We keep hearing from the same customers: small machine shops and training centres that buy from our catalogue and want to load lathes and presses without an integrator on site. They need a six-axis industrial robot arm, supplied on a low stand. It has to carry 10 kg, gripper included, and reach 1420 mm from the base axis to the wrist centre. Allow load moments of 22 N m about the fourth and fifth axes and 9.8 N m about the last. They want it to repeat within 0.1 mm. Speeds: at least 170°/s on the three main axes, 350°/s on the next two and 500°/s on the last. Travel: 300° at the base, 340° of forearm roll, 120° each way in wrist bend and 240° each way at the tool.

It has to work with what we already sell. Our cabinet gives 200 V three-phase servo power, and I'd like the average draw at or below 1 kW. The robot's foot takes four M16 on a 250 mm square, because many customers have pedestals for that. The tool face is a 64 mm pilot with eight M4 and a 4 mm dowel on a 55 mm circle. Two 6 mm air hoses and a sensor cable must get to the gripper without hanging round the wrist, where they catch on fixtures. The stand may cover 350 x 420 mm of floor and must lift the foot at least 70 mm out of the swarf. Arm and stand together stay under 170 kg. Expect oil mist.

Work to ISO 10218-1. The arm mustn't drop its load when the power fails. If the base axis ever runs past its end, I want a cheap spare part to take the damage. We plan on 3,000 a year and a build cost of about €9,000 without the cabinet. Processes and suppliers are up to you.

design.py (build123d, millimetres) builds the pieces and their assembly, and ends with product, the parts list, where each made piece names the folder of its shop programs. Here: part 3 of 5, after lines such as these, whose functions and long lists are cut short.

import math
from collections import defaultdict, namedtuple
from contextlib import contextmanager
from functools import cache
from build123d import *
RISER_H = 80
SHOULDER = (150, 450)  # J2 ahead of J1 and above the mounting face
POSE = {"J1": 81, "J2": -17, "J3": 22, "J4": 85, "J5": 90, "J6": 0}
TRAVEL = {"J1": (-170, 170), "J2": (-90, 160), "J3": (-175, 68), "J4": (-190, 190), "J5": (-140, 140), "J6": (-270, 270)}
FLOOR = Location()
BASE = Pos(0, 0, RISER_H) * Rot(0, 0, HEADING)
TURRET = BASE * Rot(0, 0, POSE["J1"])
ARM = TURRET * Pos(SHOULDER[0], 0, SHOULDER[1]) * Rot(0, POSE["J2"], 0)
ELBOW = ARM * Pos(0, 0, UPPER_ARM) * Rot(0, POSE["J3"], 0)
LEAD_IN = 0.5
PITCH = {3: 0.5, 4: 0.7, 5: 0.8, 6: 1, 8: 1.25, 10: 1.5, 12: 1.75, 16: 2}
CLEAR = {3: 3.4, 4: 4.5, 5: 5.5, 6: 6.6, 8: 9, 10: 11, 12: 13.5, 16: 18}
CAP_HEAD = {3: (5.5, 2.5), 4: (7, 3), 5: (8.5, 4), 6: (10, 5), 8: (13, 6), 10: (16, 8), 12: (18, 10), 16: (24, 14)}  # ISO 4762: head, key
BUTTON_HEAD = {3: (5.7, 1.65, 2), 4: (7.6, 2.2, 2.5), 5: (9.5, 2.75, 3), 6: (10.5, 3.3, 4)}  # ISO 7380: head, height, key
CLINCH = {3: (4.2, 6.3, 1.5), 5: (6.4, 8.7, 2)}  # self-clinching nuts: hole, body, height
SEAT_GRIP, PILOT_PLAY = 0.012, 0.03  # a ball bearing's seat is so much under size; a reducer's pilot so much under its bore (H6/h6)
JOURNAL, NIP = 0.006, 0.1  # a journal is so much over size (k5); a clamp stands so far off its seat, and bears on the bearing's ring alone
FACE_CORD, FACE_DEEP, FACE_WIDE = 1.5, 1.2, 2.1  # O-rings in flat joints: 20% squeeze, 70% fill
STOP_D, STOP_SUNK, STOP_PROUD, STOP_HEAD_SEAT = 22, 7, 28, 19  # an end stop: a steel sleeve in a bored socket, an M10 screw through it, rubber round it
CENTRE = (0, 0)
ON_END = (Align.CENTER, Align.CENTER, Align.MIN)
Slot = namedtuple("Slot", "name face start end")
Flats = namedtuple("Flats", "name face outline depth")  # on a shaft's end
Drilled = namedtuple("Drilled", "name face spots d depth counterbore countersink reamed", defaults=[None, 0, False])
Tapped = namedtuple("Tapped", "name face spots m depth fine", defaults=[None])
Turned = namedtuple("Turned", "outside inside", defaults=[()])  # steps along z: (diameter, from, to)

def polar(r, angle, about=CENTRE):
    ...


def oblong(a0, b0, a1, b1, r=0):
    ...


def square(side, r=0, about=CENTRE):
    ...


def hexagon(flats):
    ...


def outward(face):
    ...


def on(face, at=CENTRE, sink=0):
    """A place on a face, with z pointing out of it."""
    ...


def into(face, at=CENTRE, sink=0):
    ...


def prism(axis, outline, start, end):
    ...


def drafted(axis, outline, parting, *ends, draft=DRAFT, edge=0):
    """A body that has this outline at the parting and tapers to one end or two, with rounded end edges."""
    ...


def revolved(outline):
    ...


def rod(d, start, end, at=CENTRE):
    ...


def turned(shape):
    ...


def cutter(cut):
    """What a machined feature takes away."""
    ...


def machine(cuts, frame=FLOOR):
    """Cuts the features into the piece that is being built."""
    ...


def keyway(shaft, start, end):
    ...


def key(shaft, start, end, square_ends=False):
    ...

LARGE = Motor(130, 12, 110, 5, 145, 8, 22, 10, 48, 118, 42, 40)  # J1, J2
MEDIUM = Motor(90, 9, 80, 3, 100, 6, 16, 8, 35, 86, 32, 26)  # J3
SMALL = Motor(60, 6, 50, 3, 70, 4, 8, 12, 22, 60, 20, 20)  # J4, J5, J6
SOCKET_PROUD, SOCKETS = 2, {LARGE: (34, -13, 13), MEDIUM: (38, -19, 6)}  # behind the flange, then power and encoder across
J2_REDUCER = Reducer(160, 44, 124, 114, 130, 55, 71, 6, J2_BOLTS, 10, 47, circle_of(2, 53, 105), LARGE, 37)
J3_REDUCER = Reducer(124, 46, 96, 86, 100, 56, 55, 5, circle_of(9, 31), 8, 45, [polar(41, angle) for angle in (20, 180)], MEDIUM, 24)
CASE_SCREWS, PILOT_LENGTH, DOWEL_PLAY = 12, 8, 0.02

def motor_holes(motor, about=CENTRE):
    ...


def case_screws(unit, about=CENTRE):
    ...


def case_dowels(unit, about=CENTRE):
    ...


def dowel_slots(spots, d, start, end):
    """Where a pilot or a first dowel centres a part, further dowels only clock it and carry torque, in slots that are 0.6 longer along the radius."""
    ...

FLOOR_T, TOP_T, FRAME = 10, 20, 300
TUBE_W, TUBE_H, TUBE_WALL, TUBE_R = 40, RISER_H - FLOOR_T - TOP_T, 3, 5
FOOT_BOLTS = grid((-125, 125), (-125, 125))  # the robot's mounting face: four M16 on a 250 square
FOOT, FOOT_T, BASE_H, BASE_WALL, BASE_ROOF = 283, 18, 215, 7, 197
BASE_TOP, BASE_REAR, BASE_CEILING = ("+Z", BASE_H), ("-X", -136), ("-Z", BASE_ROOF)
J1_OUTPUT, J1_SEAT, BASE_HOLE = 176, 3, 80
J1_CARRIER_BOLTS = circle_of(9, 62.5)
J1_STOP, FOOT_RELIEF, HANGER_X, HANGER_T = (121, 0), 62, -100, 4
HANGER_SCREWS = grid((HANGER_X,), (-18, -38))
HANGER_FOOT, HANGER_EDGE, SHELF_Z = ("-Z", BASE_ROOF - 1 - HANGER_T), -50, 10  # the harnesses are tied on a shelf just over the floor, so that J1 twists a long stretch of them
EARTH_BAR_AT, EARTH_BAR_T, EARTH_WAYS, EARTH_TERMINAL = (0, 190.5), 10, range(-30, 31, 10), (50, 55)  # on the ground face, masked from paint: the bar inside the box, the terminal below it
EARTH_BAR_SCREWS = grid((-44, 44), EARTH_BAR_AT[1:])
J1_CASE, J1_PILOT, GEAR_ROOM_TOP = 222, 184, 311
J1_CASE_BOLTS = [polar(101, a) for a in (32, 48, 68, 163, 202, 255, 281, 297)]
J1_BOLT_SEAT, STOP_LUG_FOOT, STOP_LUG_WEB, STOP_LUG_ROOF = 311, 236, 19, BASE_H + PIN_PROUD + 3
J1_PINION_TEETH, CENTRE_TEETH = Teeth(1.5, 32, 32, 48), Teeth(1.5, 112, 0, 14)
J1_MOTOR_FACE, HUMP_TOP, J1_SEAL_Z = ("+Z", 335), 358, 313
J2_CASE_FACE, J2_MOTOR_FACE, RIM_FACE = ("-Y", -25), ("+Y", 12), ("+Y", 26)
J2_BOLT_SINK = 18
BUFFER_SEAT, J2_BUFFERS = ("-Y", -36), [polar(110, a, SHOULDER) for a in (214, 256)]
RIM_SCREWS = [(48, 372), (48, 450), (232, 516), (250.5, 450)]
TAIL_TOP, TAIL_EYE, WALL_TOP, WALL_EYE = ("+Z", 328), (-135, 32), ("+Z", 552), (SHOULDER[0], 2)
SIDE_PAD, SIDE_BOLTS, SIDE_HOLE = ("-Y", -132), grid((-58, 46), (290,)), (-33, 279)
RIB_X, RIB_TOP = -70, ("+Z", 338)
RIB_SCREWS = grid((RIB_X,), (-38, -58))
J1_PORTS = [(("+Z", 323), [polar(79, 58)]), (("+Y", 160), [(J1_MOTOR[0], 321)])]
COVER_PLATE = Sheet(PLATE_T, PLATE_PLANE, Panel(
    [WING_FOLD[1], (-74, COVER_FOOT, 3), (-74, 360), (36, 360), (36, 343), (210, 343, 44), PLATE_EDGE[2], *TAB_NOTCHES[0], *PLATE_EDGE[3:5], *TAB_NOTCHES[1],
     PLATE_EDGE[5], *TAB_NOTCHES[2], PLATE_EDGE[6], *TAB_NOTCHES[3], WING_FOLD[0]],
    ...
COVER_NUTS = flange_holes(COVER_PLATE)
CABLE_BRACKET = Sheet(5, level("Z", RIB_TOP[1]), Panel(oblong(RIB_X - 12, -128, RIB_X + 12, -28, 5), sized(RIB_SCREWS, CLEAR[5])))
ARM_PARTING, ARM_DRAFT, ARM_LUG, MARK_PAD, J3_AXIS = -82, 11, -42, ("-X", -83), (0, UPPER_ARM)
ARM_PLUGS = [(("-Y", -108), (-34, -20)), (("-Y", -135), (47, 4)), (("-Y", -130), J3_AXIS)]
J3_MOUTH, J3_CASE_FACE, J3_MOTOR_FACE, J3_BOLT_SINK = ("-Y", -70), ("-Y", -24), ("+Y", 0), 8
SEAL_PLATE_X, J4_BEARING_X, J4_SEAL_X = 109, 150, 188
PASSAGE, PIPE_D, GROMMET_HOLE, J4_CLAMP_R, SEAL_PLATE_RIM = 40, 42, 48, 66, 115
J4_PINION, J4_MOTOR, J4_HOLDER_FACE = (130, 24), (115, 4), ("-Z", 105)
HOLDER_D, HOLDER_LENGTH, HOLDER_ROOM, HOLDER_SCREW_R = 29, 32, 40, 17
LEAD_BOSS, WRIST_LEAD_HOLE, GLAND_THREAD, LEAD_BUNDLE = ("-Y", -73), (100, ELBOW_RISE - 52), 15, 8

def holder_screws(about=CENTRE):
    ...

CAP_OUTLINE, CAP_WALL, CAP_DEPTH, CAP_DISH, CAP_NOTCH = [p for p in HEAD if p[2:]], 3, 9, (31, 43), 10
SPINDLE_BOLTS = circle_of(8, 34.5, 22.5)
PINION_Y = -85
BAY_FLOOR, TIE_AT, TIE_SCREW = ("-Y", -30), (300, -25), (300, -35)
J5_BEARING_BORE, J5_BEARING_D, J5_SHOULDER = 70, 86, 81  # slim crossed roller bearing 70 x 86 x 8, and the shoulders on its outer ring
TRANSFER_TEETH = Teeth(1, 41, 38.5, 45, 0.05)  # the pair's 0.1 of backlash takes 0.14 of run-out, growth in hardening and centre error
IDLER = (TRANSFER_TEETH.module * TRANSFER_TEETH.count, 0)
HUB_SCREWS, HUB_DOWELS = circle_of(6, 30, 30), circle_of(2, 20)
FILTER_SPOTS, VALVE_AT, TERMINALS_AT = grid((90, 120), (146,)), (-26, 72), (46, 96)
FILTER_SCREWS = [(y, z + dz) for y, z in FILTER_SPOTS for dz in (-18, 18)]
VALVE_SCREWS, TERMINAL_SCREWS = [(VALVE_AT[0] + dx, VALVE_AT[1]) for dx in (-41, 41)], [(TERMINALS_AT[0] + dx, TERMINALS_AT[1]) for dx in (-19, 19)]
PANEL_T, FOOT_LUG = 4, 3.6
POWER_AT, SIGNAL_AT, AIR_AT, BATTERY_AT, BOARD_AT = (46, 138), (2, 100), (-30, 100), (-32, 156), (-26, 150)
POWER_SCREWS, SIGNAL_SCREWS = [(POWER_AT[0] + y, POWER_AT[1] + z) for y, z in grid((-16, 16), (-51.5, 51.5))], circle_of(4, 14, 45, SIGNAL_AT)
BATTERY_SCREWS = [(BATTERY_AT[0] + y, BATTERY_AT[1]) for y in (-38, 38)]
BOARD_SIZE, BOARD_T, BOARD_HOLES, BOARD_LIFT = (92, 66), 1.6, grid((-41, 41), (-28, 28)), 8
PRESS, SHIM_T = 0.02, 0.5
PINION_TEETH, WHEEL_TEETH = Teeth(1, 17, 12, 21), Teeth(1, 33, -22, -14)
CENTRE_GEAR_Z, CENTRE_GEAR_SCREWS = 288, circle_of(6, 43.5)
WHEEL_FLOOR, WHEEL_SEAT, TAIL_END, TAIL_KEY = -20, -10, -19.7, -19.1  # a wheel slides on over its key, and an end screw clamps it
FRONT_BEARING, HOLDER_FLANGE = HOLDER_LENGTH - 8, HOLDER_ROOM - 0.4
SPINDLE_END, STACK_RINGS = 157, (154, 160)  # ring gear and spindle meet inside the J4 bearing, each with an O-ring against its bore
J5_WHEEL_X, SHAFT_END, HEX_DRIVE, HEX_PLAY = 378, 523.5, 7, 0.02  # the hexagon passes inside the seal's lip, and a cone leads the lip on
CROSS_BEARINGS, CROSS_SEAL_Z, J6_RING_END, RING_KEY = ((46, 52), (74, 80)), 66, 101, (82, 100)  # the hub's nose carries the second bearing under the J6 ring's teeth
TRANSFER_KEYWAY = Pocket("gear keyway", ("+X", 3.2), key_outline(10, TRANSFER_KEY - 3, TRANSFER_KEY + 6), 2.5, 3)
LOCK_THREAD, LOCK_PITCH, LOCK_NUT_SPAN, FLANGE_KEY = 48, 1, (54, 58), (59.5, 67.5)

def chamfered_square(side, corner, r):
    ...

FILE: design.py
@cache
def make_stator(motor, tapped=0):
    body = motor.side - 4
    with BuildPart() as stator:
        add(prism("Z", square(motor.side, 0.1 * motor.side), -motor.flange, 0))
        chamfer(stator.edges().group_by(Axis.Z)[-1], 2 * LEAD_IN)
        add(prism("Z", chamfered_square(body, 0.28 * body, 3), -motor.stator, -motor.flange))
        add(turned(Turned([(motor.pilot - 0.02, -1, motor.spigot)])))
        add(rod(motor.pilot + 1.4 + 2 * FACE_WIDE, -FACE_DEEP, 0) - rod(motor.pilot + 1.4, -FACE_DEEP, 0), mode=Mode.SUBTRACT)
        if motor is not SMALL:
            (back, first, second), rim = SOCKETS[motor], motor.side // 8
            add(prism("X", oblong(first - rim, -back - rim, second + rim, rim - back, 3), 0, motor.side / 2 + SOCKET_PROUD))
        add([rod(motor.screw if k < tapped else CLEAR[motor.screw], -motor.flange, 0, at) for k, at in enumerate(motor_holes(motor))], mode=Mode.SUBTRACT)
        add([rod(motor.shaft + 4.06, -motor.stator, motor.spigot), rod(body / 2 + 1, -0.9 * motor.stator, -0.2 * motor.stator)], mode=Mode.SUBTRACT)
    return stator.part


@cache
def make_rotor(motor, longer=0):
    motor = motor._replace(shoulder=motor.shoulder + longer, reach=motor.reach + longer)
    core = (-0.9 * motor.stator + 0.1, -0.2 * motor.stator - 0.1)
    with BuildPart() as rotor:
        add(turned(Turned([(motor.shaft + 4, -motor.stator - motor.brake - 4, core[0]), (motor.side / 2 - 2, *core), (motor.shaft + 4, core[1], motor.shoulder), (motor.shaft, motor.shoulder, motor.reach)])))
        add(key(motor.shaft, motor.shoulder + 1, motor.reach - 1))
    return rotor.part


@cache
def make_brake(motor):
    body = motor.side - 4
    with BuildPart() as brake:
        add(prism("Z", chamfered_square(body, 0.28 * body, 3), -motor.stator - motor.brake, -motor.stator))
        add(rod(motor.shaft + 5, -motor.stator - motor.brake, 0), mode=Mode.SUBTRACT)
    return brake.part


@cache
def make_encoder(motor):
    back = -motor.stator - motor.brake
    with BuildPart() as encoder:
        add(drafted("Z", chamfered_square(0.8 * motor.side, 0.22 * motor.side, 10), back, back - motor.encoder, draft=5, edge=3))
        add(rod(motor.shaft + 6, back - 5, back), mode=Mode.SUBTRACT)
    return encoder.part


CORD, STRETCH = 2, 1.02
GROOVE = {CORD: (1.6, 2.7), FACE_CORD: (FACE_DEEP, FACE_WIDE)}  # by cord: depth, width


def o_ring_groove(d, z, cord=CORD):
    deep, wide = GROOVE[cord]
    return rod(d + 1, z - wide / 2, z + wide / 2) - rod(d - 2 * deep, z - 2, z + 2)


def make_j1_case():
    with BuildPart() as case:
        add(turned(Turned([(198, BASE_H + 1, 257), (J1_CASE, 257, 275), (J1_PILOT - PILOT_PLAY, 275, 281)], [(150.1, BASE_H + 1, 258), (160.1, 258, 281)])))
        add([o_ring_groove(J1_PILOT, 278), *[rod(8, 257, 275, at) for at in J1_CASE_BOLTS]], mode=Mode.SUBTRACT)
    return case.part


def make_j1_carrier():
    with BuildPart() as carrier:
        add(turned(Turned([(J1_OUTPUT - PILOT_PLAY, 212, 215.9), (150, 215.9, 258.1), (160, 258.1, 268)], [(62, 212, 238), (90.1, 238, 250), (80.1, 250, 268)])))
        add([rod(10, 212, 232, at) for at in J1_CARRIER_BOLTS], mode=Mode.SUBTRACT)
    return carrier.part


def make_j1_input():
    with BuildPart() as sleeve:
        add(turned(Turned([(90, 238.1, 249.9), (80, 249.9, 272), (100, 272, CENTRE_GEAR_Z), (73.98, CENTRE_GEAR_Z, 294)], [(63, 238.1, 294)])))
        add([rod(5, 276, CENTRE_GEAR_Z, at) for at in CENTRE_GEAR_SCREWS], mode=Mode.SUBTRACT)
    return sleeve.part


def make_reducer_case(unit):
    with BuildPart() as case:
        add(turned(Turned([(unit.pilot - PILOT_PLAY, -PILOT_LENGTH, 0), (unit.case, 0, unit.length)], [(unit.carrier + 0.1, -PILOT_LENGTH, 10), (unit.carrier - 5.9, 10, unit.length)])))
        add([o_ring_groove(unit.pilot, -PILOT_LENGTH / 2), *[rod(unit.case_screw, 0, 16, at) for at in case_screws(unit)]], mode=Mode.SUBTRACT)
        add(dowel_slots(case_dowels(unit), 6, 0, 8), mode=Mode.SUBTRACT)
        machine([Slot("zero mark", ("-X", -unit.case / 2), (0, unit.length - 10), (0, unit.length))])
    return case.part


def make_reducer_carrier(unit, grease_ways):
    with BuildPart() as carrier:
        add(turned(Turned([(unit.carrier, 0, 9.9), (unit.carrier - 6, 9.9, unit.length + 0.1), (unit.output - PILOT_PLAY, unit.length + 0.1, unit.face)])))
        add([rod(unit.motor.shaft + 12.1, 0, 28.1), o_ring_groove(unit.output, unit.face - PILOT_LENGTH / 2), *[rod(5, 0, unit.face, at) for at in grease_ways]], mode=Mode.SUBTRACT)
        machine([Drilled("bolt holes", ("-Z", 0), unit.bolts, CLEAR[unit.carrier_screw], unit.face + 1, (CAP_HEAD[unit.carrier_screw][0] + 1.5, unit.face - unit.grip))])
        add(dowel_slots(unit.dowels, 8, unit.face - 8.5, unit.face), mode=Mode.SUBTRACT)
    return carrier.part


def make_reducer_input(unit):
    motor = unit.motor
    with BuildPart() as shaft:
        add(turned(Turned([(motor.shaft + 12, motor.shoulder, unit.wall + 28)])))
        add([rod(motor.shaft + 0.02, 0, motor.reach + 1), keyway(motor.shaft, 0, motor.reach + 1)], mode=Mode.SUBTRACT)
    return shaft.part


# The hypoid and bevel gears come from a gear maker as lapped pairs. A shim under the holder sets a pinion's place, and one behind the ring the backlash.
LAPPED = 0.03  # backlash
Hypoid = namedtuple("Hypoid", "starts count offset lead flank head depth inner outer")  # a negative lead is left-handed; flank: the axial pressure angle
J4_HYPOID = Hypoid(2, 80, 24, -4.7, 20, 13, 1.4, 46, 57)
J5_HYPOID = Hypoid(2, 80, 25, -4.5, 20, 15, 1.4, 39, 49)
J6_HYPOID = Hypoid(5, 45, -17, 28, 30, 11.6, 1.8, 27, 34)
ROOT_PLAY, NECK, WRIST_TAIL, RING_SCREW_FACE = 0.2, 11, 12, ("+Z", 72.5)
J4_MESH, WRIST_MESH = Pos(0, 0, J4_PINION[0]) * Rot(180, 0, 0), Pos(0, 0, -PINION_Y)  # where the pinion's axis lies over its ring


def half_tooth(pair, r):
    """Half the thickness of a pinion's tooth, along its axis."""
    return abs(pair.lead) / pair.starts / 4 + ((pair.head - pair.depth) / 2 - r) * math.tan(math.radians(pair.flank))

def pinion_teeth(pair, start, end):
    tip, edges = pair.head / 2, []
    radii = [tip - share * (pair.depth + ROOT_PLAY) for share in (0, 0.5, 1)]
    for middle in range(0, 360, 360 // pair.starts):
        behind, ahead, following = ([polar(r, at + side * 360 * half_tooth(pair, r) / abs(pair.lead)) for r in radii] for at, side in ((middle, -1), (middle, 1), (middle + 360 / pair.starts, -1)))
        edges += [Edge.make_three_point_arc(*arc) for arc in (behind, (behind[0], polar(tip, middle), ahead[0]), ahead, (ahead[2], polar(radii[2], middle + 180 / pair.starts), following[2]))]
    teeth = Solid.extrude_linear_with_rotation(Face(Wire(edges)), (0, 0, 0), (0, 0, end - start), 360 * (end - start) / pair.lead)
    return Pos(0, 0, start) * Rot(0, 0, 360 * start / pair.lead) * teeth


def ring_teeth(pair):
    """What the pinion leaves standing as the ring turns under it. Its axis runs along x at z = 0, and meets the ring on the -x side."""
    rise = pair.lead / math.tau
    rolling_r = -rise * pair.count / pair.starts

    def gap_edge(r, below, side):
        swept = []
        for across in [pair.head * k / 100 for k in range(-25, 26)]:
            y = pair.offset + across
            flank = rise * math.atan2(across, below) - math.copysign(1, side * rolling_r) * (half_tooth(pair, math.hypot(across, below)) + LAPPED / 2)
            swept.append(side * (math.pi - math.asin(y / r) - (flank + math.sqrt(r * r - y * y)) / rolling_r))
        return side * math.degrees(max(swept))

    def section(below):
        one, other = ([(*polar(r, gap_edge(r, below, side) + turn), -below) for r in (pair.inner, (pair.inner + pair.outer) / 2, pair.outer)] for side, turn in ((1, 0), (-1, 360 / pair.count)))
        return Wire([Edge.make_three_point_arc(*one), Edge.make_line(one[2], other[2]), Edge.make_three_point_arc(*other[::-1]), Edge.make_line(other[0], one[0])])

    tooth = Solid.make_loft([section(ring_root(pair)), section(pair.head / 2 - pair.depth)], True)
    return [Rot(0, 0, k * 360 / pair.count) * tooth for k in range(pair.count)]


BEVEL_MODULE, BEVEL_TEETH, BEVEL_SHIFT = 2, (12, 36), 0.3


def bevel_gaps(count, mate, shift):
    """The gaps of a straight bevel gear whose cones meet at the origin: 20 degree involutes on the back cone."""
    m, cone, pressure = BEVEL_MODULE, math.atan2(count, mate), math.radians(20)
    distance, pitch_r = m * math.hypot(count, mate) / 2, m * count / 2 / math.cos(cone)
    base_r, root_r, tip_r = pitch_r * math.cos(pressure), pitch_r + (shift - 1.2) * m, pitch_r + (shift + 1.3) * m

    def flank_point(r, side):
        roll = math.acos(min(base_r / r, 1))
        half_gap = (math.pi * m / 2 - 2 * shift * m * math.tan(pressure) + LAPPED / 2) / 2 / pitch_r + math.tan(roll) - roll - math.tan(pressure) + pressure
        return polar(r, side * math.degrees(half_gap), (-pitch_r, 0))

    def section(share):
        one, other = ([Vector(*flank_point(root_r + (tip_r - root_r) * k / 7, side), distance) * share for k in range(8)] for side in (-1, 1))
        return Wire([Edge.make_spline(one), Edge.make_line(one[-1], other[-1]), Edge.make_spline(other[::-1]), Edge.make_line(other[0], one[0])])

    gap = Rot(0, math.degrees(cone), 0) * Solid.make_loft([section(0.8), section(1.08)], True)
    return [Rot(0, 0, k * 360 / count) * gap for k in range(count)]


def make_hypoid_pinion(pair, start, end, tail=0):
    """J5's tail is a hexagon for its coupling; the others carry a spur wheel."""
    tail_end, seat = TAIL_END - tail, WHEEL_SEAT - tail
    with BuildPart() as pinion:
        add(turned(Turned([(8, tail_end, seat), (10, seat, FRONT_BEARING), (10 + JOURNAL, FRONT_BEARING, HOLDER_LENGTH), (14, HOLDER_LENGTH, HOLDER_LENGTH + 2), (NECK, HOLDER_LENGTH + 2, start)])))
        if pair is J5_HYPOID:
            machine([Flats("hexagon", ("-Z", tail_end), hexagon(HEX_DRIVE), seat - tail_end)])
        else:
            add(key(8, TAIL_KEY - tail, TAIL_KEY - tail + 8), mode=Mode.SUBTRACT)
            machine([Tapped("end screw", ("-Z", tail_end), [CENTRE], 3, 8)])
        add(pinion_teeth(pair, start, end))
    return pinion.part


def ring_root(pair):
    return pair.head / 2 + ROOT_PLAY


def make_j4_ring_gear():
    root, back, pilot_end = J4_PINION[0] + ring_root(J4_HYPOID), J4_BEARING_X - SHIM_T, SPINDLE_END - 0.5
    with BuildPart() as ring:
        add(turned(Turned([(85, SEAL_PLATE_X, root), (116, root, 144), (88, 144, back), (80, back, pilot_end)], [(79, SEAL_PLATE_X, 145), (60, 145, pilot_end)])))
        add(o_ring_groove(80, STACK_RINGS[0], FACE_CORD), mode=Mode.SUBTRACT)
        machine([Drilled("screw holes", ("-Z", 145), SPINDLE_BOLTS, CLEAR[5], 12)])
        add([J4_MESH * tooth for tooth in ring_teeth(J4_HYPOID)])
    return ring.part


def make_j5_ring_gear():
    root, back = -PINION_Y - ring_root(J5_HYPOID), 68 + SHIM_T
    with BuildPart() as ring:
        add(turned(Turned([(J5_BEARING_BORE, 66.5, back), (76, back, 71.5), (100, 71.5, root)], [(26.5, 66.5, 73.5), (75, 73.5, root)])))
        machine([Drilled("screw holes", RING_SCREW_FACE, HUB_SCREWS, CLEAR[5], 7, countersink=11.2), Drilled("dowel", RING_SCREW_FACE, HUB_DOWELS[:1], 5 + DOWEL_PLAY, 7)])
        add(dowel_slots(HUB_DOWELS[1:], 5, 66, 74), mode=Mode.SUBTRACT)
        add([WRIST_MESH * tooth for tooth in ring_teeth(J5_HYPOID)])
    return ring.part


def make_j6_ring_gear():
    root, back = -PINION_Y - ring_root(J6_HYPOID), CROSS_BEARINGS[1][1] + SHIM_T
    with BuildPart() as ring:
        add(turned(Turned([(70, 74, root), (38, root, 85), (20, 85, J6_RING_END)], [(27, 74, back), (10 - PRESS / 2, back, J6_RING_END)])))
        add(keyway(10, back, J6_RING_END), mode=Mode.SUBTRACT)
        add([WRIST_MESH * tooth for tooth in ring_teeth(J6_HYPOID)])
    return ring.part


def make_bevel_pinion():
    with BuildPart() as pinion:
        add(revolved([(0, 24.3), (2.6, 24.3), (3, 24.7), (3, 30.7), (12.5, 30.7), (14.4, 35.2), (10.2, 36.6), (8, 38.5), (0, 38.5)]))
        add(turned(Turned([(10 + JOURNAL, 36, 51)])))
        add(cutter(TRANSFER_KEYWAY)[0] & rod(20, TRANSFER_TEETH.start, 51), mode=Mode.SUBTRACT)
        add(bevel_gaps(*BEVEL_TEETH, BEVEL_SHIFT), mode=Mode.SUBTRACT)
    return pinion.part


def make_bevel_ring():
    bore, tips_at, front, back = 50 - 1.5 * PRESS, IDLER[0] + 10, LOCK_NUT_SPAN[1], 68 - SHIM_T
    with BuildPart() as ring:
        add(revolved([(bore / 2, front), (28, front), (30.2, front - 3), (30.2, tips_at), (34.2, tips_at), (36.4, tips_at + 0.7), (36.4, 63), (29, 63), (29, back),
                      (bore / 2 + LEAD_IN, back), (bore / 2, back - LEAD_IN)]))
        add([Rot(0, 0, turn) * keyway(50, front, back) for turn in (0, 180)], mode=Mode.SUBTRACT)
        add([Pos(0, 0, IDLER[0]) * Rot(0, 0, 180 / BEVEL_TEETH[1]) * gap for gap in bevel_gaps(*BEVEL_TEETH[::-1], -BEVEL_SHIFT)], mode=Mode.SUBTRACT)
    return ring.part


@cache
def make_bearing_ring(bore, outside, width, outer, track=0):  # track: how deep the row of balls lies in the outer ring
    parting = bore + (outside - bore) * (0.32 if bore < 20 else 0.48)
    with BuildPart() as ring:
        add(turned(Turned([(outside if outer else parting, 0, width)], [(parting + 0.06 if outer else bore, 0, width)])))
        if track:
            play = 0.03 * outer
            add(rod(parting + 2 * (track + play), width / 3 - play, 2 * width / 3 + play) - rod(bore + 1, 0, width), mode=Mode.SUBTRACT if outer else Mode.ADD)
    return ring.part


@cache
def make_shaft_seal(bore, outside, width):
    with BuildPart() as seal:
        r0, r1, skin = bore / 2, outside / 2, (outside - bore) / 8
        add(revolved([(r0, 0), (r1, 0), (r1, width), (r1 - skin, width), (r1 - skin, skin), (r0 + skin, skin), (r0 + skin, 0.8 * width), (r0, 0.8 * width)]))
    return seal.part


def make_o_ring(seat, cord=CORD):
    with BuildPart() as ring:
        Torus(seat / 2 - GROOVE[cord][0] + cord / 2, cord / 2)
    return ring.part


@cache
def make_face_ring(bore):
    with BuildPart() as ring:
        Torus((bore + FACE_CORD) / 2, FACE_CORD / 2)
    return ring.part


@cache
def make_screw(kind, m, length):
    head, socket = CAP_HEAD[m]
    if kind == "ISO7380":
        head, top, socket = BUTTON_HEAD[m]
        crown = [(m / 2, 0), (head / 2, 0), (head / 2, 0.2 * top), (0.38 * head, 0.7 * top), (0.65 * socket, top)]
    elif kind == "ISO10642":
        top, socket = 0, BUTTON_HEAD[m][2]
        crown = [(m / 2, -0.62 * m), (1.12 * m, 0)]
    else:
        top = m
        crown = [(m / 2, 0), (head / 2, 0), (head / 2, 0.9 * m), (head / 2 - 0.1 * m, m)]
    with BuildPart() as screw:
        add(revolved([(0, -length), (m / 2 - 0.4, -length), (m / 2, 0.4 - length), *crown, (0, top)]))
        with BuildSketch(Plane.XY.offset(top)):
            RegularPolygon(socket / 2, 6, major_radius=False)
        extrude(amount=-0.55 * socket, mode=Mode.SUBTRACT)
    return screw.part


@cache
def make_sleeve(bore, outside, length):
    with BuildPart() as sleeve:
        add(turned(Turned([(outside, 0, length)], [(bore, 0, length)] if bore else ())))
    return sleeve.part


@cache
def make_pull_dowel():
    with BuildPart() as dowel:
        add(make_sleeve(0, 6.008, 16))  # m6
        add(rod(4, 10, 16), mode=Mode.SUBTRACT)
    return dowel.part


def hexagon_bar(flats, start, end):
    return prism("Z", hexagon(flats), start, end)


@cache
def make_nut(m, flats, height):
    with BuildPart() as nut:
        add(hexagon_bar(flats, 0, height))
        Hole(m / 2)
    return nut.part


@cache
def make_preload_nut():
    with BuildPart() as nut:
        add(turned(Turned([(18, 0, 4), (13.5, 4, 5.2)])))
        Hole(5)
        with PolarLocations(9, 4):
            Box(3, 3, 12, mode=Mode.SUBTRACT)
    return nut.part


@cache
def make_clinch_nut(m):
    hole, body, height = CLINCH[m]
    with BuildPart() as nut:
        add([rod(hole + 0.04, -1.4, 0), rod(body, 0, height)])
        Hole(m / 2)
    return nut.part


def make_lock_nut():
    with BuildPart() as nut:
        add(turned(Turned([(54, *LOCK_NUT_SPAN)])))
        add(rod(LOCK_THREAD, *LOCK_NUT_SPAN), mode=Mode.SUBTRACT)
        with Locations((0, 0, LOCK_NUT_SPAN[0])), PolarLocations(27, 4):
            Box(2.4, 4, 12, mode=Mode.SUBTRACT)
    return nut.part


@cache
def make_key(shaft, length, square_ends=False):
    with BuildPart() as feather:
        add(key(shaft, 0, length, square_ends))
    return feather.part


@cache
def make_plug():
    with BuildPart() as plug:
        add(turned(Turned([(8, -8, 0), (15, 0, 4)])))
        add(hexagon_bar(5, 1, 4), mode=Mode.SUBTRACT)
    return plug.part


@cache
def make_eye_bolt():
    with BuildPart() as bolt:
        add(revolved([(0, -13), (4, -13), (4, 0), (10, 0), (10, 3), (7, 7), (0, 7)]))
        with Locations((0, 0, 19)):
            Torus(14, 4, rotation=(90, 0, 0))
    return bolt.part


@cache
def make_bulkhead_union():
    with BuildPart() as union:
        add([rod(12, -14, 0), hexagon_bar(15, 0, 5), rod(12, 5, 12)])
        add(rod(6, -14, 12), mode=Mode.SUBTRACT)
    return union.part


ELBOW_OUTLET, SWIVEL_LENGTH = on(("+X", 16), (0, 6)), 22


@cache
def make_hose_elbow():
    with BuildPart() as elbow:
        add([rod(6, -10, 0), prism("Z", square(11, 2), 0, 12), on(("+X", 0), (0, 6)) * rod(10.5, 0, 16)])
        add([rod(4, -10, 9), on(("+X", 0), (0, 6)) * rod(4.4, -3, 16), ELBOW_OUTLET * rod(6, -10, 0)], mode=Mode.SUBTRACT)
    return elbow.part


@cache
def make_hose_swivel():
    with BuildPart() as swivel:
        add(turned(Turned([(6, -10, 0), (12, 0, 12), (10.5, 12, SWIVEL_LENGTH)])))
        Hole(2)
    return swivel.part


def make_cable_gland():
    with BuildPart() as gland:
        add([rod(12, -7, 0), hexagon_bar(15, 0, 4), revolved([(0, 4), (7, 4), (7, 12, 3), (0, 12)])])
        add(rod(3.5, -7, 12), mode=Mode.SUBTRACT)
    return gland.part


def make_lead_gland():
    with BuildPart() as gland:
        add([turned(Turned([(16, -GLAND_THREAD, 1)])), hexagon_bar(20, 0, 5), revolved([(0, 5), (9.5, 5), (9.5, 18, 4), (0, 18)])])
        add(revolved([(0, -GLAND_THREAD), (7, -GLAND_THREAD), (5.5, 2 - GLAND_THREAD, 3), (5.5, 4), (LEAD_BUNDLE / 2, 6), (LEAD_BUNDLE / 2, 18), (0, 18)]), mode=Mode.SUBTRACT)
    return gland.part


def make_pipe_grommet():
    t, lip_grip = CAP_WALL, 0.8
    with BuildPart() as grommet:
        add(turned(Turned([(GROMMET_HOLE + 5, -t - 2, -t), (GROMMET_HOLE, -t, 0), (GROMMET_HOLE + 5, 0, 2)], [(PIPE_D + 1, -t - 2, 2)])))
        add(rod(PIPE_D + 2, -0.75 * t, -0.25 * t) - rod(PIPE_D - lip_grip, -t, 0))  # only this narrow lip rubs on the turning pipe
    return grommet.part


@cache
def make_conduit_gland():
    with BuildPart() as gland:
        add([rod(20, -9, 0), hexagon_bar(28, 0, 6), revolved([(0, 6), (13.5, 6), (13.5, 24, 3), (0, 24)])])
        add([rod(16, -9, 24), rod(21.8, 8, 24)], mode=Mode.SUBTRACT)
    return gland.part


@cache
def make_standoff():
    with BuildPart() as standoff:
        add([rod(3, -4, 0), hexagon_bar(5.5, 0, BOARD_LIFT)])
        add(rod(3, 2, BOARD_LIFT), mode=Mode.SUBTRACT)
    return standoff.part


def make_tie_mount():
    lug = local([TIE_SCREW], TIE_AT)[0]
    with BuildPart() as mount:
        add([prism("Z", square(13, 2), 0, 1), prism("Z", square(8, 1), 1, 4), prism("Z", square(9, 2, lug), 0, 2)])
        add([prism("Z", oblong(-2.6, -5, 2.6, 5), 1, 3), rod(CLEAR[4], 0, 2, lug)], mode=Mode.SUBTRACT)
    return mount.part


def local(spots, about):
    return [(a - about[0], b - about[1]) for a, b in spots]


def make_power_socket():
    with BuildPart() as socket:
        add([prism("Z", oblong(-21.5, -56.5, 21.5, 56.5, 4), 0, 4), prism("Z", oblong(-21, -46, 21, 46, 5), 4, 28), prism("Z", oblong(-17, -42, 17, 42, 2), -12, 0)])
        add([prism("Z", oblong(-17, -42, 17, 42, 2), 16, 28), *[rod(CLEAR[4], 0, 4, at) for at in local(POWER_SCREWS, POWER_AT)]], mode=Mode.SUBTRACT)
    return socket.part


def make_earth_bar():
    half = EARTH_BAR_T / 2
    with BuildPart() as bar:
        Box(100, EARTH_BAR_T, EARTH_BAR_T, align=ON_END)
        add([rod(6, EARTH_BAR_T, EARTH_BAR_T + 3, (x, 0)) for x in EARTH_WAYS])
        add([on(("+Y", 0), (x, half)) * rod(4.5, -half, half) for x in EARTH_WAYS], mode=Mode.SUBTRACT)
        add([rod(CLEAR[5], 0, EARTH_BAR_T, at) for at in local(EARTH_BAR_SCREWS, EARTH_BAR_AT)], mode=Mode.SUBTRACT)
    return bar.part


def make_signal_socket():
    with BuildPart() as socket:
        add([prism("Z", square(26, 3), 0, 3), rod(20, -10, 0), rod(21, 3, 21)])
        add([rod(17, 8, 21), *[rod(CLEAR[3], 0, 3, at) for at in local(SIGNAL_SCREWS, SIGNAL_AT)]], mode=Mode.SUBTRACT)
    return socket.part


def make_battery_box():
    with BuildPart() as box:
        add([drafted("Z", square(64, 5), 0, 22, edge=2), prism("Z", oblong(-44, -8, 44, 8, 5), 0, 4), rod(7.6, -PANEL_T - 0.5, 0)])  # its bush lines the panel's hole
        add([rod(5, -PANEL_T - 1, 0), *[rod(CLEAR[4], 0, 4, at) for at in local(BATTERY_SCREWS, BATTERY_AT)]], mode=Mode.SUBTRACT)
    return box.part


def make_solenoid_valve():
    with BuildPart() as valve:
        add([prism("Z", oblong(-45, -6, 45, 6, 2), 0, FOOT_LUG), prism("Z", oblong(-36, -9, 36, 9, 2), 0, 58)])
        add([rod(CLEAR[3], 0, FOOT_LUG, at) for at in local(VALVE_SCREWS, VALVE_AT)], mode=Mode.SUBTRACT)
    return valve.part


def make_terminal_block():
    with BuildPart() as block:
        add([prism("Z", oblong(-23, -5, 23, 5, 2), 0, FOOT_LUG), prism("Z", oblong(-15, -9, 15, 9, 1), 0, 32)])
        add([rod(CLEAR[3], 0, FOOT_LUG, at) for at in local(TERMINAL_SCREWS, TERMINALS_AT)], mode=Mode.SUBTRACT)
    return block.part


@cache
def make_vent_filter():
    with BuildPart() as strainer:
        add(drafted("Z", oblong(-8, -26, 8, 26, 3), 0, 13, edge=1.5))
        add([rod(CLEAR[3], 0, 13, at) for at in local(FILTER_SCREWS[:2], FILTER_SPOTS[0])], mode=Mode.SUBTRACT)
    return strainer.part


# ---------------------------------------------------------------- pieces
YELLOW, GREY, DARK = "#ecd826 paint", "#47494b paint", "#2f2f2a paint"
CAST, GEAR_STEEL, SHEET_STEEL, BAR, ALLOY = "aluminium A356", "case-hardening steel 16MnCr5", "steel DC01", "aluminium 6061-T6", "alloy steel 42CrMo4"
MADE = {  # the foundry delivers the A356 links solution-treated and aged to T6
    ("mild steel S235", DARK): ["Floor plate", "Riser tube", "Riser plate"],
    ("cast iron", GREY): ["Base"],
    (CAST, GREY): ["Connector box"],
    (CAST, YELLOW): ["Turret", "Upper arm", "Elbow housing", "Forearm", "Wrist housing", "J6 housing"],
    ("aluminium A380", YELLOW): ["Forearm cover", "Wrist cover"],
    (CAST, "aluminium"): ["Gear case"],
    ("ABS", "#ecd826 plastic"): ["Motor cover", "J3 cover"],
    (SHEET_STEEL, YELLOW): ["Cover plate", "Cable box", "Cable plate", "Cover strap", "Cover angle"],
    ("mild steel S235", YELLOW): ["Cable bracket", "Motor guard", "Elbow bracket"],
    ("ABS", "black plastic"): ["Rear cover"],
    (SHEET_STEEL, "zinc steel"): ["Connector panel", "Harness hanger"],
    ("stainless steel 304", "stainless steel"): ["Junction box", "Junction box lid", "Shim"],
    (BAR, YELLOW): ["Tilt plate"],
    (BAR, "aluminium"): ["Gear plate", "Gear case lid", "Seal plate", "Guide pipe"],
    (BAR, "black paint"): ["J6 cap"],
    (GEAR_STEEL, "steel"): ["Centre gear", "J1 pinion", "Motor pinion", "Spur wheel", "Transfer gear"],
    (ALLOY, "steel"): ["J4 spindle", "Drive shaft", "Coupling", "J5 hub", "Cross shaft"],
    (ALLOY, "blackened steel"): ["Tool flange"],
    ("steel C45", "steel"): ["Cable tube", "Pinion holder", "J4 clamp ring", "J5 clamp ring"],
    ("steel C45", "blackened steel"): ["Stop sleeve"],
    ("mild steel S235", "blackened steel"): ["J1 stop pin"],
    ("rubber NBR", "black rubber"): ["Buffer", "J1 buffer", "Forearm gasket"],
    ("FR4", "green plastic"): ["Encoder board"],
}
PIECES = {name: {"folder": name.lower().replace(" ", "_"), "material": material, "finish": finish} for (material, finish), names in MADE.items() for name in names}


def thread(male, m, start, end, spots=(CENTRE,), pitch=None):
    return [{"male": male, "d": m, "pitch": pitch or PITCH[m], "from": [*at, start], "to": [*at, end]} for at in spots]


def buy(name, what, grams, finish="steel", material="steel", threads=None):
    PIECES[name] = {"bought": what, "grams": grams, "finish": finish, "material": material} | ({"threads": threads} if threads else {})


BRAKES = {LARGE: 12, MEDIUM: 4, SMALL: 1}
for motor, rating, masses in ((LARGE, "1.5 kW, 4.8 N m at 3000 rpm, 4500 rpm at most", (4700, 1700, 1300, 300)), (MEDIUM, "750 W, 2.4 N m at 3000 rpm, 4500 rpm at most", (2100, 750, 600, 200)),
                              (SMALL, "350 W, 0.65 N m at 5000 rpm, 6000 rpm at most", (750, 250, 300, 80))):
    unit = f"AC servo motor {motor.side} mm, 200 V {rating}, with shaft seal, absolute encoder and 24 V spring brake of {BRAKES[motor]} N m"
    for part, grams, finish in zip(("stator", "rotor", "brake", "encoder"), masses, ("black paint", "steel", "black paint", "#d0231f plastic")):
        buy(f"Motor {motor.side} {part}", unit, grams, finish)
PIECES["Motor 60 tapped stator"] = PIECES["Motor 60 stator"] | {"threads": thread(False, SMALL.screw, 0, -SMALL.flange, motor_holes(SMALL)[:2])}
PIECES["Motor 60 long rotor"] = PIECES["Motor 60 rotor"] | {"grams": 260}
unit = "hollow cycloidal reducer 33:1, 490 N m, with angular main bearings and output seal"
buy("J1 reducer case", unit, 6200, "blackened steel", threads=thread(False, 8, 275, 257, J1_CASE_BOLTS))
buy("J1 reducer carrier", unit, 6900, threads=thread(False, 10, 212, 232, J1_CARRIER_BOLTS))
buy("J1 reducer input", unit, 1100, threads=thread(False, 5, CENTRE_GEAR_Z, 276, CENTRE_GEAR_SCREWS))
for axis, reducer, rating, masses in (("J2", J2_REDUCER, "126:1, 520 N m", (3400, 3700, 300)), ("J3", J3_REDUCER, "121:1, 220 N m", (2100, 2100, 170))):
    unit = f"cycloidal reducer {rating}, with angular main bearings and output seal"
    buy(f"{axis} reducer case", unit, masses[0], "blackened steel", threads=thread(False, reducer.case_screw, 0, 16, case_screws(reducer)))
    buy(f"{axis} reducer carrier", unit, masses[1], "blackened steel")
    buy(f"{axis} reducer input", unit, masses[2])
for axis, size, grams, tail in (("J4", "2:80, ring 116", 680, 0), ("J5", "2:80, ring 100", 355, WRIST_TAIL), ("J6", "5:45, ring 70", 205, WRIST_TAIL)):
    buy(f"{axis} ring gear", f"hypoid gear pair {size}, case-hardened, ground and lapped", grams, material=GEAR_STEEL)
    buy(f"{axis} hypoid pinion", f"hypoid gear pair {size}, case-hardened, ground and lapped", 48 + tail, material=GEAR_STEEL,
        threads=thread(True, 10, WHEEL_SEAT - tail, -3, pitch=0.75) + thread(False, 3, TAIL_END - tail, TAIL_END - tail + 8) * (axis != "J5"))
for name, grams in (("J6 bevel pinion", 30), ("J6 bevel ring", 150)):
    buy(name, "straight bevel gear pair 12:36, module 2, case-hardened and lapped", grams, material=GEAR_STEEL)
for bore, outside in ((80, 88), (70, 76), (50, 56), (10, 12.5)):
    buy(f"Shim ring {bore}", f"shim ring {bore} x {outside}, 0.3 to 0.7 in steps of 0.02", round((outside ** 2 - bore ** 2) / 325, 1))
buy("Lock nut", "slim slotted lock nut M48x1, 54 x 4", 14, threads=thread(False, LOCK_THREAD, *LOCK_NUT_SPAN, pitch=LOCK_PITCH))
buy("Screw plug", "low-head seal bolt M8 x 8 with bonded washer", 8, "zinc steel", threads=thread(True, 8, 0, -8))
buy("Preload nut", "self-locking bearing nut M10x0.75, 18 x 5.2", 5, threads=thread(False, 10, 0, 5.2, pitch=0.75))
buy("Needle bearing", "drawn cup needle roller bearing HK0606, 6 x 10 x 6", 1.5)
buy("Spacer ring", "spacer ring 10.1 x 12.5 x 1", 0.3)
buy("Pull dowel", "dowel pin with internal thread ISO 8735, 6 m6 x 16", 3)
buy("Eye bolt", "eye bolt DIN 580 M8", 55, "zinc steel", threads=thread(True, 8, 0, -13))
buy("Transport sleeve", "spacer sleeve 10.5 x 13 x 20", 7, "blackened steel")
buy("End washer", "washer 3.2 x 15 x 2", 2.6)
buy("Wheel washer", "washer 3.2 x 12 x 1", 0.8)
buy("Key 2x8", "parallel key DIN 6885 A 2 x 2 x 8", 0.3)
buy("Key 3x6", "parallel key DIN 6885 A 3 x 3 x 6", 0.4)
buy("Key 3x8", "parallel key DIN 6885 B 3 x 3 x 8", 0.6)
buy("Key 3x18", "parallel key DIN 6885 B 3 x 3 x 18", 1.3)
buy("Bulkhead union", "push-in bulkhead union for 6 mm hose, M12x1", 16, "chrome", "brass", thread(True, 12, 0, -14, pitch=1))
buy("Union nut", "panel nut M12x1", 3, "chrome", "brass", thread(False, 12, 0, 4, pitch=1))
buy("Clinch nut M3", "self-clinching nut M3, hardened stainless, for stainless sheet up to 90 HRB", 0.4, "stainless steel", "stainless steel 420", thread(False, 3, -1.4, CLINCH[3][2]))
buy("Clinch nut M5", "self-clinching nut M5", 0.8, "zinc steel", threads=thread(False, 5, -1.4, CLINCH[5][2]))
buy("Hose elbow", "plug-in elbow for 6 mm hose", 8, "chrome", "brass")
buy("Hose swivel", "plug-in rotary connector for 6 mm hose, in line, on a ball bearing, 10 bar", 12, "chrome", "brass")
buy("Tie mount", "screw-on cable tie mount for M4", 0.5, "white plastic", "PA6")
buy("Cable gland", "cable gland M12x1 for 3 to 6 mm", 12, "chrome", "brass", thread(True, 12, 0, -7, pitch=1))
buy("Lead gland", "cable gland M16x1.5 with long thread, for 5 to 10 mm, IP68", 9, "black plastic", "PA6", thread(True, 16, 0, -GLAND_THREAD, pitch=1.5))
buy("Pipe grommet", "sealing grommet 42 x 48 for a 3 mm panel, greased", 6, "black rubber", "rubber NBR")
buy("Conduit collar", "snap collar 45 x 3.5 for conduit or sleeve; its claws catch in the groove of the end cuff, which turns in it", 1.5, "black plastic", "PA6")
buy("Conduit gland", "conduit gland M20x1.5 for 16 mm conduit", 14, "black plastic", "PA6", thread(True, 20, 0, -9, pitch=1.5))
buy("Gland nut", "lock nut M20x1.5", 3, "black plastic", "PA6", thread(False, 20, 0, 5, pitch=1.5))
buy("Standoff", "hexagon standoff M3 x 8, male and female", 1.5, "brass", "brass", thread(True, 3, 0, -4) + thread(False, 3, BOARD_LIFT, 2))
buy("Power socket", "heavy-duty panel connector size 16B, 250 V, 6 crimp contacts of 40 A, 36 of 10 A and a leading PE contact", 240, "dark grey paint", "aluminium")
buy("Earth bar", "protective earth terminal bar 10 x 10 x 100, seven screw clamps for 0.25 to 6 mm2", 75, "brass", "brass")
buy("Toothed washer", "serrated lock washer DIN 6798 A 5.3", 0.3, "zinc steel")
buy("Signal socket", "M23 flange connector, 26 contacts", 45, "chrome", "brass")
buy("Battery box", "battery case with lid, lead bush, 0.5 A fuse and four 1.5 V AA cells, 6 V", 140, "black plastic", "ABS")
buy("Solenoid valve", "solenoid valve 5/2, 24 V 1 W, with 6 mm push-in ports", 150, "aluminium", "aluminium")
buy("Terminal block", "spring terminal block, 4 poles, 24 V 6 A", 20, "grey plastic", "PA6")
buy("Vent filter", "screw-on enclosure breather filter", 20, "#d9ccd4 plastic", "PC")

# ---------------------------------------------------------------- fitting, in the order of assembly
# Cap screws are 12.9. Screws are set with thread locker, which also seals those that end in a gear room.
# The liquid cracks ABS and PC, so those of the moulded covers, the battery box and the vent filters have a dry nylon patch; the earth screws go in bare.
# The flat joints of gear plate, seal plate, gear case, wrist housing, hub, tilt plate and J6 cap carry a film of flange sealant
PLACES, BODIES, JOINS, JOINTS, COUPLES, BENCHES, FRAMES = defaultdict(list), defaultdict(list), [], [], [], [[]], {}
SCREW_NAMES = {"ISO4762": "Cap screw", "ISO7380": "Button screw", "ISO10642": "Countersunk screw"}
WASHER_T, TOOTHED_T = {5: 1, 6: 1.6, 16: 3}, 0.6


def point(frame, *at):
    return [round(v, 4) for v in (frame * Pos(*at)).position]


def way(frame, *along):
    return [round(v, 6) for v in (frame * Pos(*along)).position - frame.position]


def copy_of(piece, body, place):
    PLACES[piece].append(place)
    BODIES[body].append(f"{piece}-{len(PLACES[piece])}")
    return BODIES[body][-1]


def step(copies, frame, side, travel=80):
    """One step of the order: the copies come in from that side of the frame."""
    BENCHES[-1].append({"put": copies} | ({"from": way(frame, *outward((side,))), "travel": travel} if BENCHES[-1] else {}))


def fit(piece, body, place, side="+Z", travel=80, pressed_in=None):
    name = copy_of(piece, body, place)
    step([name], place, side, travel)
    if pressed_in:
        JOINS.append([name, pressed_in, "press"])
    return name


def fit_all(piece, body, frame, face, spots, sink=0, travel=40, pressed_in=None, path=None):
    names = [copy_of(piece, body, frame * on(face, at, sink)) for at in spots]
    step(names, frame, face[0], travel)
    JOINS.extend([name, pressed_in, "press"] for name in names if pressed_in)
    if path:
        BENCHES[-1][-1] = {"put": names, "path": [way(frame, *move) for move in path]}


def screws(m, length, body, frame, face, spots, sink=0, kind="ISO4762", finish="blackened steel", path=None):
    name = f"{SCREW_NAMES[kind]} M{m}x{length}"
    PIECES[name] = {"bought": f"{kind} M{m}x{length}", "finish": "zinc steel" if kind == "ISO7380" else finish}
    fit_all(name, body, frame, face, spots, sink, length + 5, path=path)


@contextmanager
def bench(name, frame, side=None, travel=80, path=None, lead=None):
    """What is fitted inside is built aside, and goes in as one; with a lead it is screwed in about the frame's z."""
    BENCHES.append([])
    yield
    BENCHES[-2].append({"group": name, "steps": BENCHES[-1]})
    BENCHES.pop()
    if path:
        BENCHES[-1].append({"put": ["@" + name], "path": [way(frame, *move) for move in path]})
    else:
        step(["@" + name], frame, side, travel)
    if lead:
        BENCHES[-1][-1] |= {"lead": lead, "at": point(frame, 0, 0, 0)}


def washered_screws(m, length, body, frame, face, spots, sink=0, **words):
    fit_all(f"Washer M{m}", body, frame, face, spots, sink)
    screws(m, length, body, frame, face, spots, sink - WASHER_T[m], **words)


def end_stop(name, body, place):
    with bench(name, place, "+Z", 40):
        sleeve = fit("Stop sleeve", body, place)
        JOINS.append([fit("Buffer", body, place, travel=40), sleeve, "glue"])
    screws(10, 45, body, place, ("+Z", STOP_HEAD_SEAT), [CENTRE])


def bearing(name, place, shaft_body, housing_body, side, housing=None, shaft=None):
    inner, outer = copy_of(f"{name} inner", shaft_body, place), copy_of(f"{name} outer", housing_body, place)
    step([inner, outer], place, side, 100)
    JOINS.extend([ring, seat, "press"] for ring, seat in ((outer, housing), (inner, shaft)) if seat)


def seal(size, body, place, housing, side="-Z"):
    name = "Shaft seal {}x{}".format(*size)
    buy(name, "rotary shaft seal {} x {} x {}, FKM".format(*size), round((size[1] ** 2 - size[0] ** 2) * size[2] / 800, 1), "#4b3228 rubber", "rubber FKM")
    fit(name, body, place, side, 60, housing)


def o_ring(seat, body, place, cord=CORD):
    name = f"O-ring {round((seat - 2 * GROOVE[cord][0]) / STRETCH)}"
    buy(name, f"{name} x {cord}, NBR", round(seat * cord ** 2 / 320, 1), "black rubber", "rubber NBR")
    fit(name, body, place, "+Z", 60)


def face_ring(bore, body, place):
    """An O-ring in a recess of a flat joint; z points out of the recess."""
    buy(f"Face O-ring {bore}", f"O-ring {bore} x {FACE_CORD}, NBR", round(bore / 140, 1), "black rubber", "rubber NBR")
    fit(f"Face O-ring {bore}", body, place * Pos(0, 0, FACE_CORD / 2 - FACE_DEEP), "+Z", 60)


def hinge(name, carrier, frame):
    """A joint about the frame's z; it moves the body of its own name unless it is one of the six axes."""
    FRAMES[name] = frame
    moves = dict(zip(POSE, ("turret", "arm", "elbow", "forearm", "wrist", "flange"))).get(name, name)
    JOINTS.append({"name": name, "type": "hinge", "on": carrier, "moves": moves, "at": point(frame, 0, 0, 0), "axis": way(frame, 0, 0, 1)}
                  | ({"range": [end - POSE[name] for end in TRAVEL[name]]} if name in POSE else {}))


def meshed(wheel, pinion, teeth):
    """Both frames turned about their z, so that a tooth of the pinion stands in a gap of the wheel."""
    def toward(frame, other):
        there = (frame.inverse() * other).position
        return frame * Rot(0, 0, math.degrees(math.atan2(there.Y, there.X)))
    return toward(wheel, pinion) * Rot(0, 0, 180 / teeth.count), toward(pinion, wheel)


def driving(wheel, motor):
    """The motor's frame, turned so that its pinion meshes with the spur wheel as that stands."""
    ideal, pinion = meshed(wheel, motor, WHEEL_TEETH)
    return pinion * Rot(0, 0, -SPUR_RATIO * (ideal.inverse() * wheel).orientation.Z)


def hypoid_spin(pair, seat, ring):
    """The seat's frame, turned so that the pinion's teeth stand in the gaps of the ring."""
    down, along = way(seat.inverse() * ring, 0, 0, -1), way(ring.inverse() * seat, 0, 0, 1)
    turn = math.atan2(down[1], down[0]) + math.atan2(along[1], along[0]) * pair.count / pair.starts
    return seat * Rot(0, 0, math.degrees(turn) - 360 * (seat.inverse() * ring).position.Z / pair.lead)


def gear_stage(follows, drive, pinion, wheel, ratio):
    COUPLES.append({"follows": follows, "drive": drive, "ratio": ratio, "between": [pinion, wheel]})


def spur_stage(follows, drive, pinion, wheel, ratio):
    sense = Vector(way(FRAMES[follows], 0, 0, 1)).dot(Vector(way(FRAMES[drive], 0, 0, 1)))
    gear_stage(follows, drive, pinion, wheel, -math.copysign(ratio, sense))


def reducer_stage(follows, drive, fast, slow, ratio):
    COUPLES.append({"follows": follows, "drive": drive, "ratio": ratio, "between": [fast, slow], "unit": True})


MOTORS = {}


def servo(axis, motor, body, frame, rotor_frame, pinion=None, stator="stator", longer=0):
    """A motor with its O-ring, and the pinion that is keyed on its shaft and set with retaining compound."""
    parts = [copy_of(f"Motor {motor.side} {part}", body, frame) for part in (stator, "brake", "encoder")]
    rotor = copy_of(f"Motor {motor.side} {'long rotor' if longer else 'rotor'}", f"{axis} rotor", rotor_frame)
    step([*parts, rotor], frame, "-Z")
    face_ring(motor.pilot + 2, body, frame)
    hinge(f"{axis} rotor", body, frame)
    MOTORS[axis] = (motor, frame, parts[0], rotor, parts[2])
    if pinion:
        JOINS.append([fit(pinion, f"{axis} rotor", rotor_frame * Pos(0, 0, longer)), rotor, "glue"])
        return JOINS[-1][0]


def motor_screws(motor, length, body, frame):
    screws(motor.screw, length, body, frame, ("-Z", -motor.flange), motor_holes(motor))


def pinion_cartridge(axis, pair, body, seat, spin):
    """A hypoid pinion in its holder, on two angular contact bearings, back to back, that a nut preloads. It winds itself into its ring."""
    shaft = f"{axis} pinion"
    with bench(f"{axis} cartridge", seat, "-Z", 130, lead=pair.lead):
        holder = fit("Pinion holder", body, seat)
        fit("Shim", body, seat)
        bearing("Bearing 7000", seat * Pos(0, 0, -4), shaft, body, "-Z", holder)
        with bench(f"{axis} pinion and bearing", seat, "+Z", 100):  # pressed on by the inner ring, then into the holder by the outer
            pinion = fit(f"{axis} hypoid pinion", shaft, spin)
            bearing("Bearing 7000", seat * Pos(0, 0, FRONT_BEARING), shaft, body, "-Z", holder, pinion)
        fit("Preload nut", shaft, spin * Pos(0, 0, -9.2), "-Z")
        if axis != "J5":
            fit("Key 2x8", shaft, spin * Pos(0, 0, TAIL_KEY - WRIST_TAIL * (axis == "J6")), "+X", 30, pinion)
    screws(3, 10, body, seat, ("-Z", -4), holder_screws())
    hinge(shaft, body, seat)
    return pinion


def spur_wheel(body, place):
    wheel = fit("Spur wheel", body, place, "-Z")
    fit_all("Wheel washer", body, place, ("-Z", WHEEL_FLOOR), [CENTRE])
    screws(3, 8, body, place, ("-Z", WHEEL_FLOOR), [CENTRE], -1, "ISO7380")
    return wheel


def bulkheads(piece, nut, body, frame, face, spots, wall):
    fit_all(piece, body, frame, face, spots)
    behind = ("+-"[face[0][0] == "+"] + face[0][1], face[1] - wall * int(face[0][0] + "1"))
    fit_all(nut, body, frame, behind, spots, travel=16)

for ring in ("inner", "outer"):
    buy(f"Bearing 6800 {ring}", "deep groove ball bearing 6800 C3, 10 x 19 x 5, C 1.7 kN, C0 0.84 kN", 2.5)  # C3, as the inner ring is pressed on
    buy(f"Bearing 6900 {ring}", "deep groove ball bearing 6900 C3, 10 x 22 x 6, C 2.7 kN, C0 1.27 kN", 4.5)
    buy(f"Bearing 688 {ring}", "deep groove ball bearing 688-2RS, contact seals, 8 x 16 x 5", 2)
    buy(f"Bearing 7000 {ring}", "angular contact ball bearing 7000 A, 30 degrees, 10 x 26 x 8, C 5.3 kN", 6 if ring == "inner" else 13)
for axis, size, grams in (("J4", "80 x 120 x 16", 700), ("J5", "70 x 86 x 8, full complement, C 8.2 kN, C0 13.6 kN", 119), ("J6", "50 x 80 x 13", 270)):
    for ring in ("inner", "outer"):
        buy(f"{axis} bearing {ring}", f"crossed roller bearing {size}", grams / 2)
PIECES |= {f"Washer M{m}": {"bought": f"ISO7089 M{m}"} for m in WASHER_T}
PIECES |= {"Dowel": {"bought": "ISO2338 4x12"}} | {f"Dowel {size}": {"bought": f"ISO2338 {size}"} for size in ("5x24", "6x16", "8x20")}
SPUR_RATIO = WHEEL_TEETH.count / PINION_TEETH.count


def fit_base():
    fit("Floor plate", "base", FLOOR)
    tubes = [fit("Riser tube", "base", Rot(0, 0, 90 * k) * Pos(0, (TUBE_W - FRAME) / 2, FLOOR_T + TUBE_H / 2)) for k in range(4)]
    fit("Riser plate", "base", Pos(0, 0, RISER_H - TOP_T))
    JOINS.extend([tube, other, "weld"] for k, tube in enumerate(tubes) for other in ("Floor plate-1", "Riser plate-1", tubes[k - 1]))  # MAG stitch welds
    with bench("base", BASE, "+Z"):
        fit("Base", "base", BASE)
        pin = fit("J1 stop pin", "base", BASE * on(BASE_TOP, J1_STOP))  # set with a retaining compound that lets go when warmed
        JOINS.extend([[pin, "Base-1", "glue"], [fit("J1 buffer", "base", BASE * on(BASE_TOP, J1_STOP)), pin, "glue"]])
        with bench("J1 reducer", BASE, "+Z"):
            step([copy_of("J1 reducer carrier", "base", BASE), copy_of("J1 reducer case", "turret", TURRET), copy_of("J1 reducer input", "J1 centre gear", J1_GEAR_SPIN)], BASE, "+Z")
            fit("Cable tube", "base", BASE, "-Z", 140, "J1 reducer carrier-1")
            o_ring(J1_PILOT, "turret", TURRET * Pos(0, 0, 278))
        screws(10, 30, "base", BASE, BASE_CEILING, J1_CARRIER_BOLTS)
        fit("Harness hanger", "base", BASE, "-Z", 220)
        screws(5, 12, "base", BASE, HANGER_FOOT, HANGER_SCREWS, kind="ISO7380")
    washered_screws(16, 40, "base", BASE, ("+Z", FOOT_T), FOOT_BOLTS, finish="zinc steel")


def fit_turret():
    hinge("J1", "base", BASE * Pos(0, 0, 240))
    hinge("J1 centre gear", "turret", TURRET * Pos(0, 0, 255))
    gear = J1_GEAR_SPIN * Pos(0, 0, CENTRE_GEAR_Z)
    fit("Centre gear", "J1 centre gear", gear)
    screws(5, 16, "J1 centre gear", gear, ("+Z", 8), CENTRE_GEAR_SCREWS)
    with bench("turret", TURRET, "+Z", 120):
        fit("Turret", "turret", TURRET)
        seal((60, 72, 8), "turret", TURRET * into(("+Z", J1_SEAL_Z + 8)), "Turret-1", "+Z")
        for port in J1_PORTS:
            fit_all("Screw plug", "turret", TURRET, *port)
    screws(8, 50, "turret", TURRET, ("+Z", J1_BOLT_SEAT), J1_CASE_BOLTS)
    with bench("J1 motor", TURRET, "+Z", 300):
        pinion = servo("J1", LARGE, "turret", J1_MOTOR_PLACE, J1_ROTOR_SPIN, "J1 pinion")
    motor_screws(LARGE, 25, "turret", J1_MOTOR_PLACE)
    reducer_stage("J1 centre gear", "J1", "J1 reducer input-1", "J1 reducer carrier-1", -33)
    spur_stage("J1 rotor", "J1 centre gear", pinion, "Centre gear-1", CENTRE_TEETH.count / J1_PINION_TEETH.count)
    for k, at in enumerate(J2_BUFFERS, 1):
        end_stop(f"J2 stop {k}", "turret", TURRET * on(BUFFER_SEAT, at))
    fit_all("Dowel 6x16", "turret", TURRET, J2_CASE_FACE, case_dowels(J2_REDUCER, SHOULDER), 9, pressed_in="Turret-1")
    fit("Eye bolt", "turret", TURRET * on(TAIL_TOP, TAIL_EYE) * Rot(0, 0, 75))
    fit("Eye bolt", "turret", TURRET * on(WALL_TOP, WALL_EYE) * Rot(0, 0, 120))
    fit_all("Transport sleeve", "turret", TURRET, SIDE_PAD, SIDE_BOLTS)
    screws(10, 35, "turret", TURRET, SIDE_PAD, SIDE_BOLTS, -20)
    fit("Cable bracket", "turret", TURRET)
    screws(5, 12, "turret", TURRET, RIB_TOP, RIB_SCREWS, -CABLE_BRACKET.t, "ISO7380")


def arm_reducer(axis, unit, body, case, carrier, bolt_length):
    fit_all("Dowel 8x20", "arm", carrier, ("-Z", unit.face), unit.dowels, 12, pressed_in="Upper arm-1")
    with bench(f"{axis} reducer", carrier, "-Z"):
        step([copy_of(f"{axis} reducer carrier", "arm", carrier), copy_of(f"{axis} reducer case", body, case),
              copy_of(f"{axis} reducer input", f"{axis} rotor", case * Pos(0, 0, -unit.wall))], carrier, "-Z")
        o_ring(unit.output, "arm", carrier * Pos(0, 0, unit.face - PILOT_LENGTH / 2))
    screws(unit.carrier_screw, bolt_length, "arm", carrier, ("-Z", unit.face - unit.grip), unit.bolts)
    o_ring(unit.pilot, body, case * on(("-Z", -PILOT_LENGTH / 2)))


def fit_arm():
    case = TURRET * on(J2_CASE_FACE, SHOULDER)
    hinge("J2", "turret", ARM * on(("+Y", -50)))
    hinge("J3", "arm", ELBOW * on(("+Y", -50)))
    with bench("upper arm", ARM, "-Y", 120):
        fit("Upper arm", "arm", ARM)
        arm_reducer("J2", J2_REDUCER, "turret", case, ARM * on(J2_CASE_FACE), 65)
        arm_reducer("J3", J3_REDUCER, "elbow", ELBOW * on(J3_CASE_FACE), ARM * on(J3_CASE_FACE, J3_AXIS), 60)
        for face, at in ARM_PLUGS:
            fit_all("Screw plug", "arm", ARM, face, [at])
    washered_screws(6, 30, "turret", TURRET, J2_MOTOR_FACE, case_screws(J2_REDUCER, SHOULDER), J2_BOLT_SINK)
    with bench("cover plate", TURRET, "+Z", 260):
        fit("Cover plate", "turret", TURRET)
        for place in COVER_NUTS:
            fit("Clinch nut M5", "turret", TURRET * place * Rot(180, 0, 0), "+Z", 20, "Cover plate-1")
    screws(5, 12, "turret", TURRET, RIM_FACE, RIM_SCREWS, -COVER_PLATE.t, "ISO7380")
    motor = case * Pos(0, 0, -J2_REDUCER.wall)
    with bench("J2 motor", motor, "-Z"):
        servo("J2", LARGE, "turret", motor * Rot(0, 0, 180), motor)
    motor_screws(LARGE, 25, "turret", motor)
    reducer_stage("J2 rotor", "J2", "J2 reducer input-1", "J2 reducer carrier-1", 126)
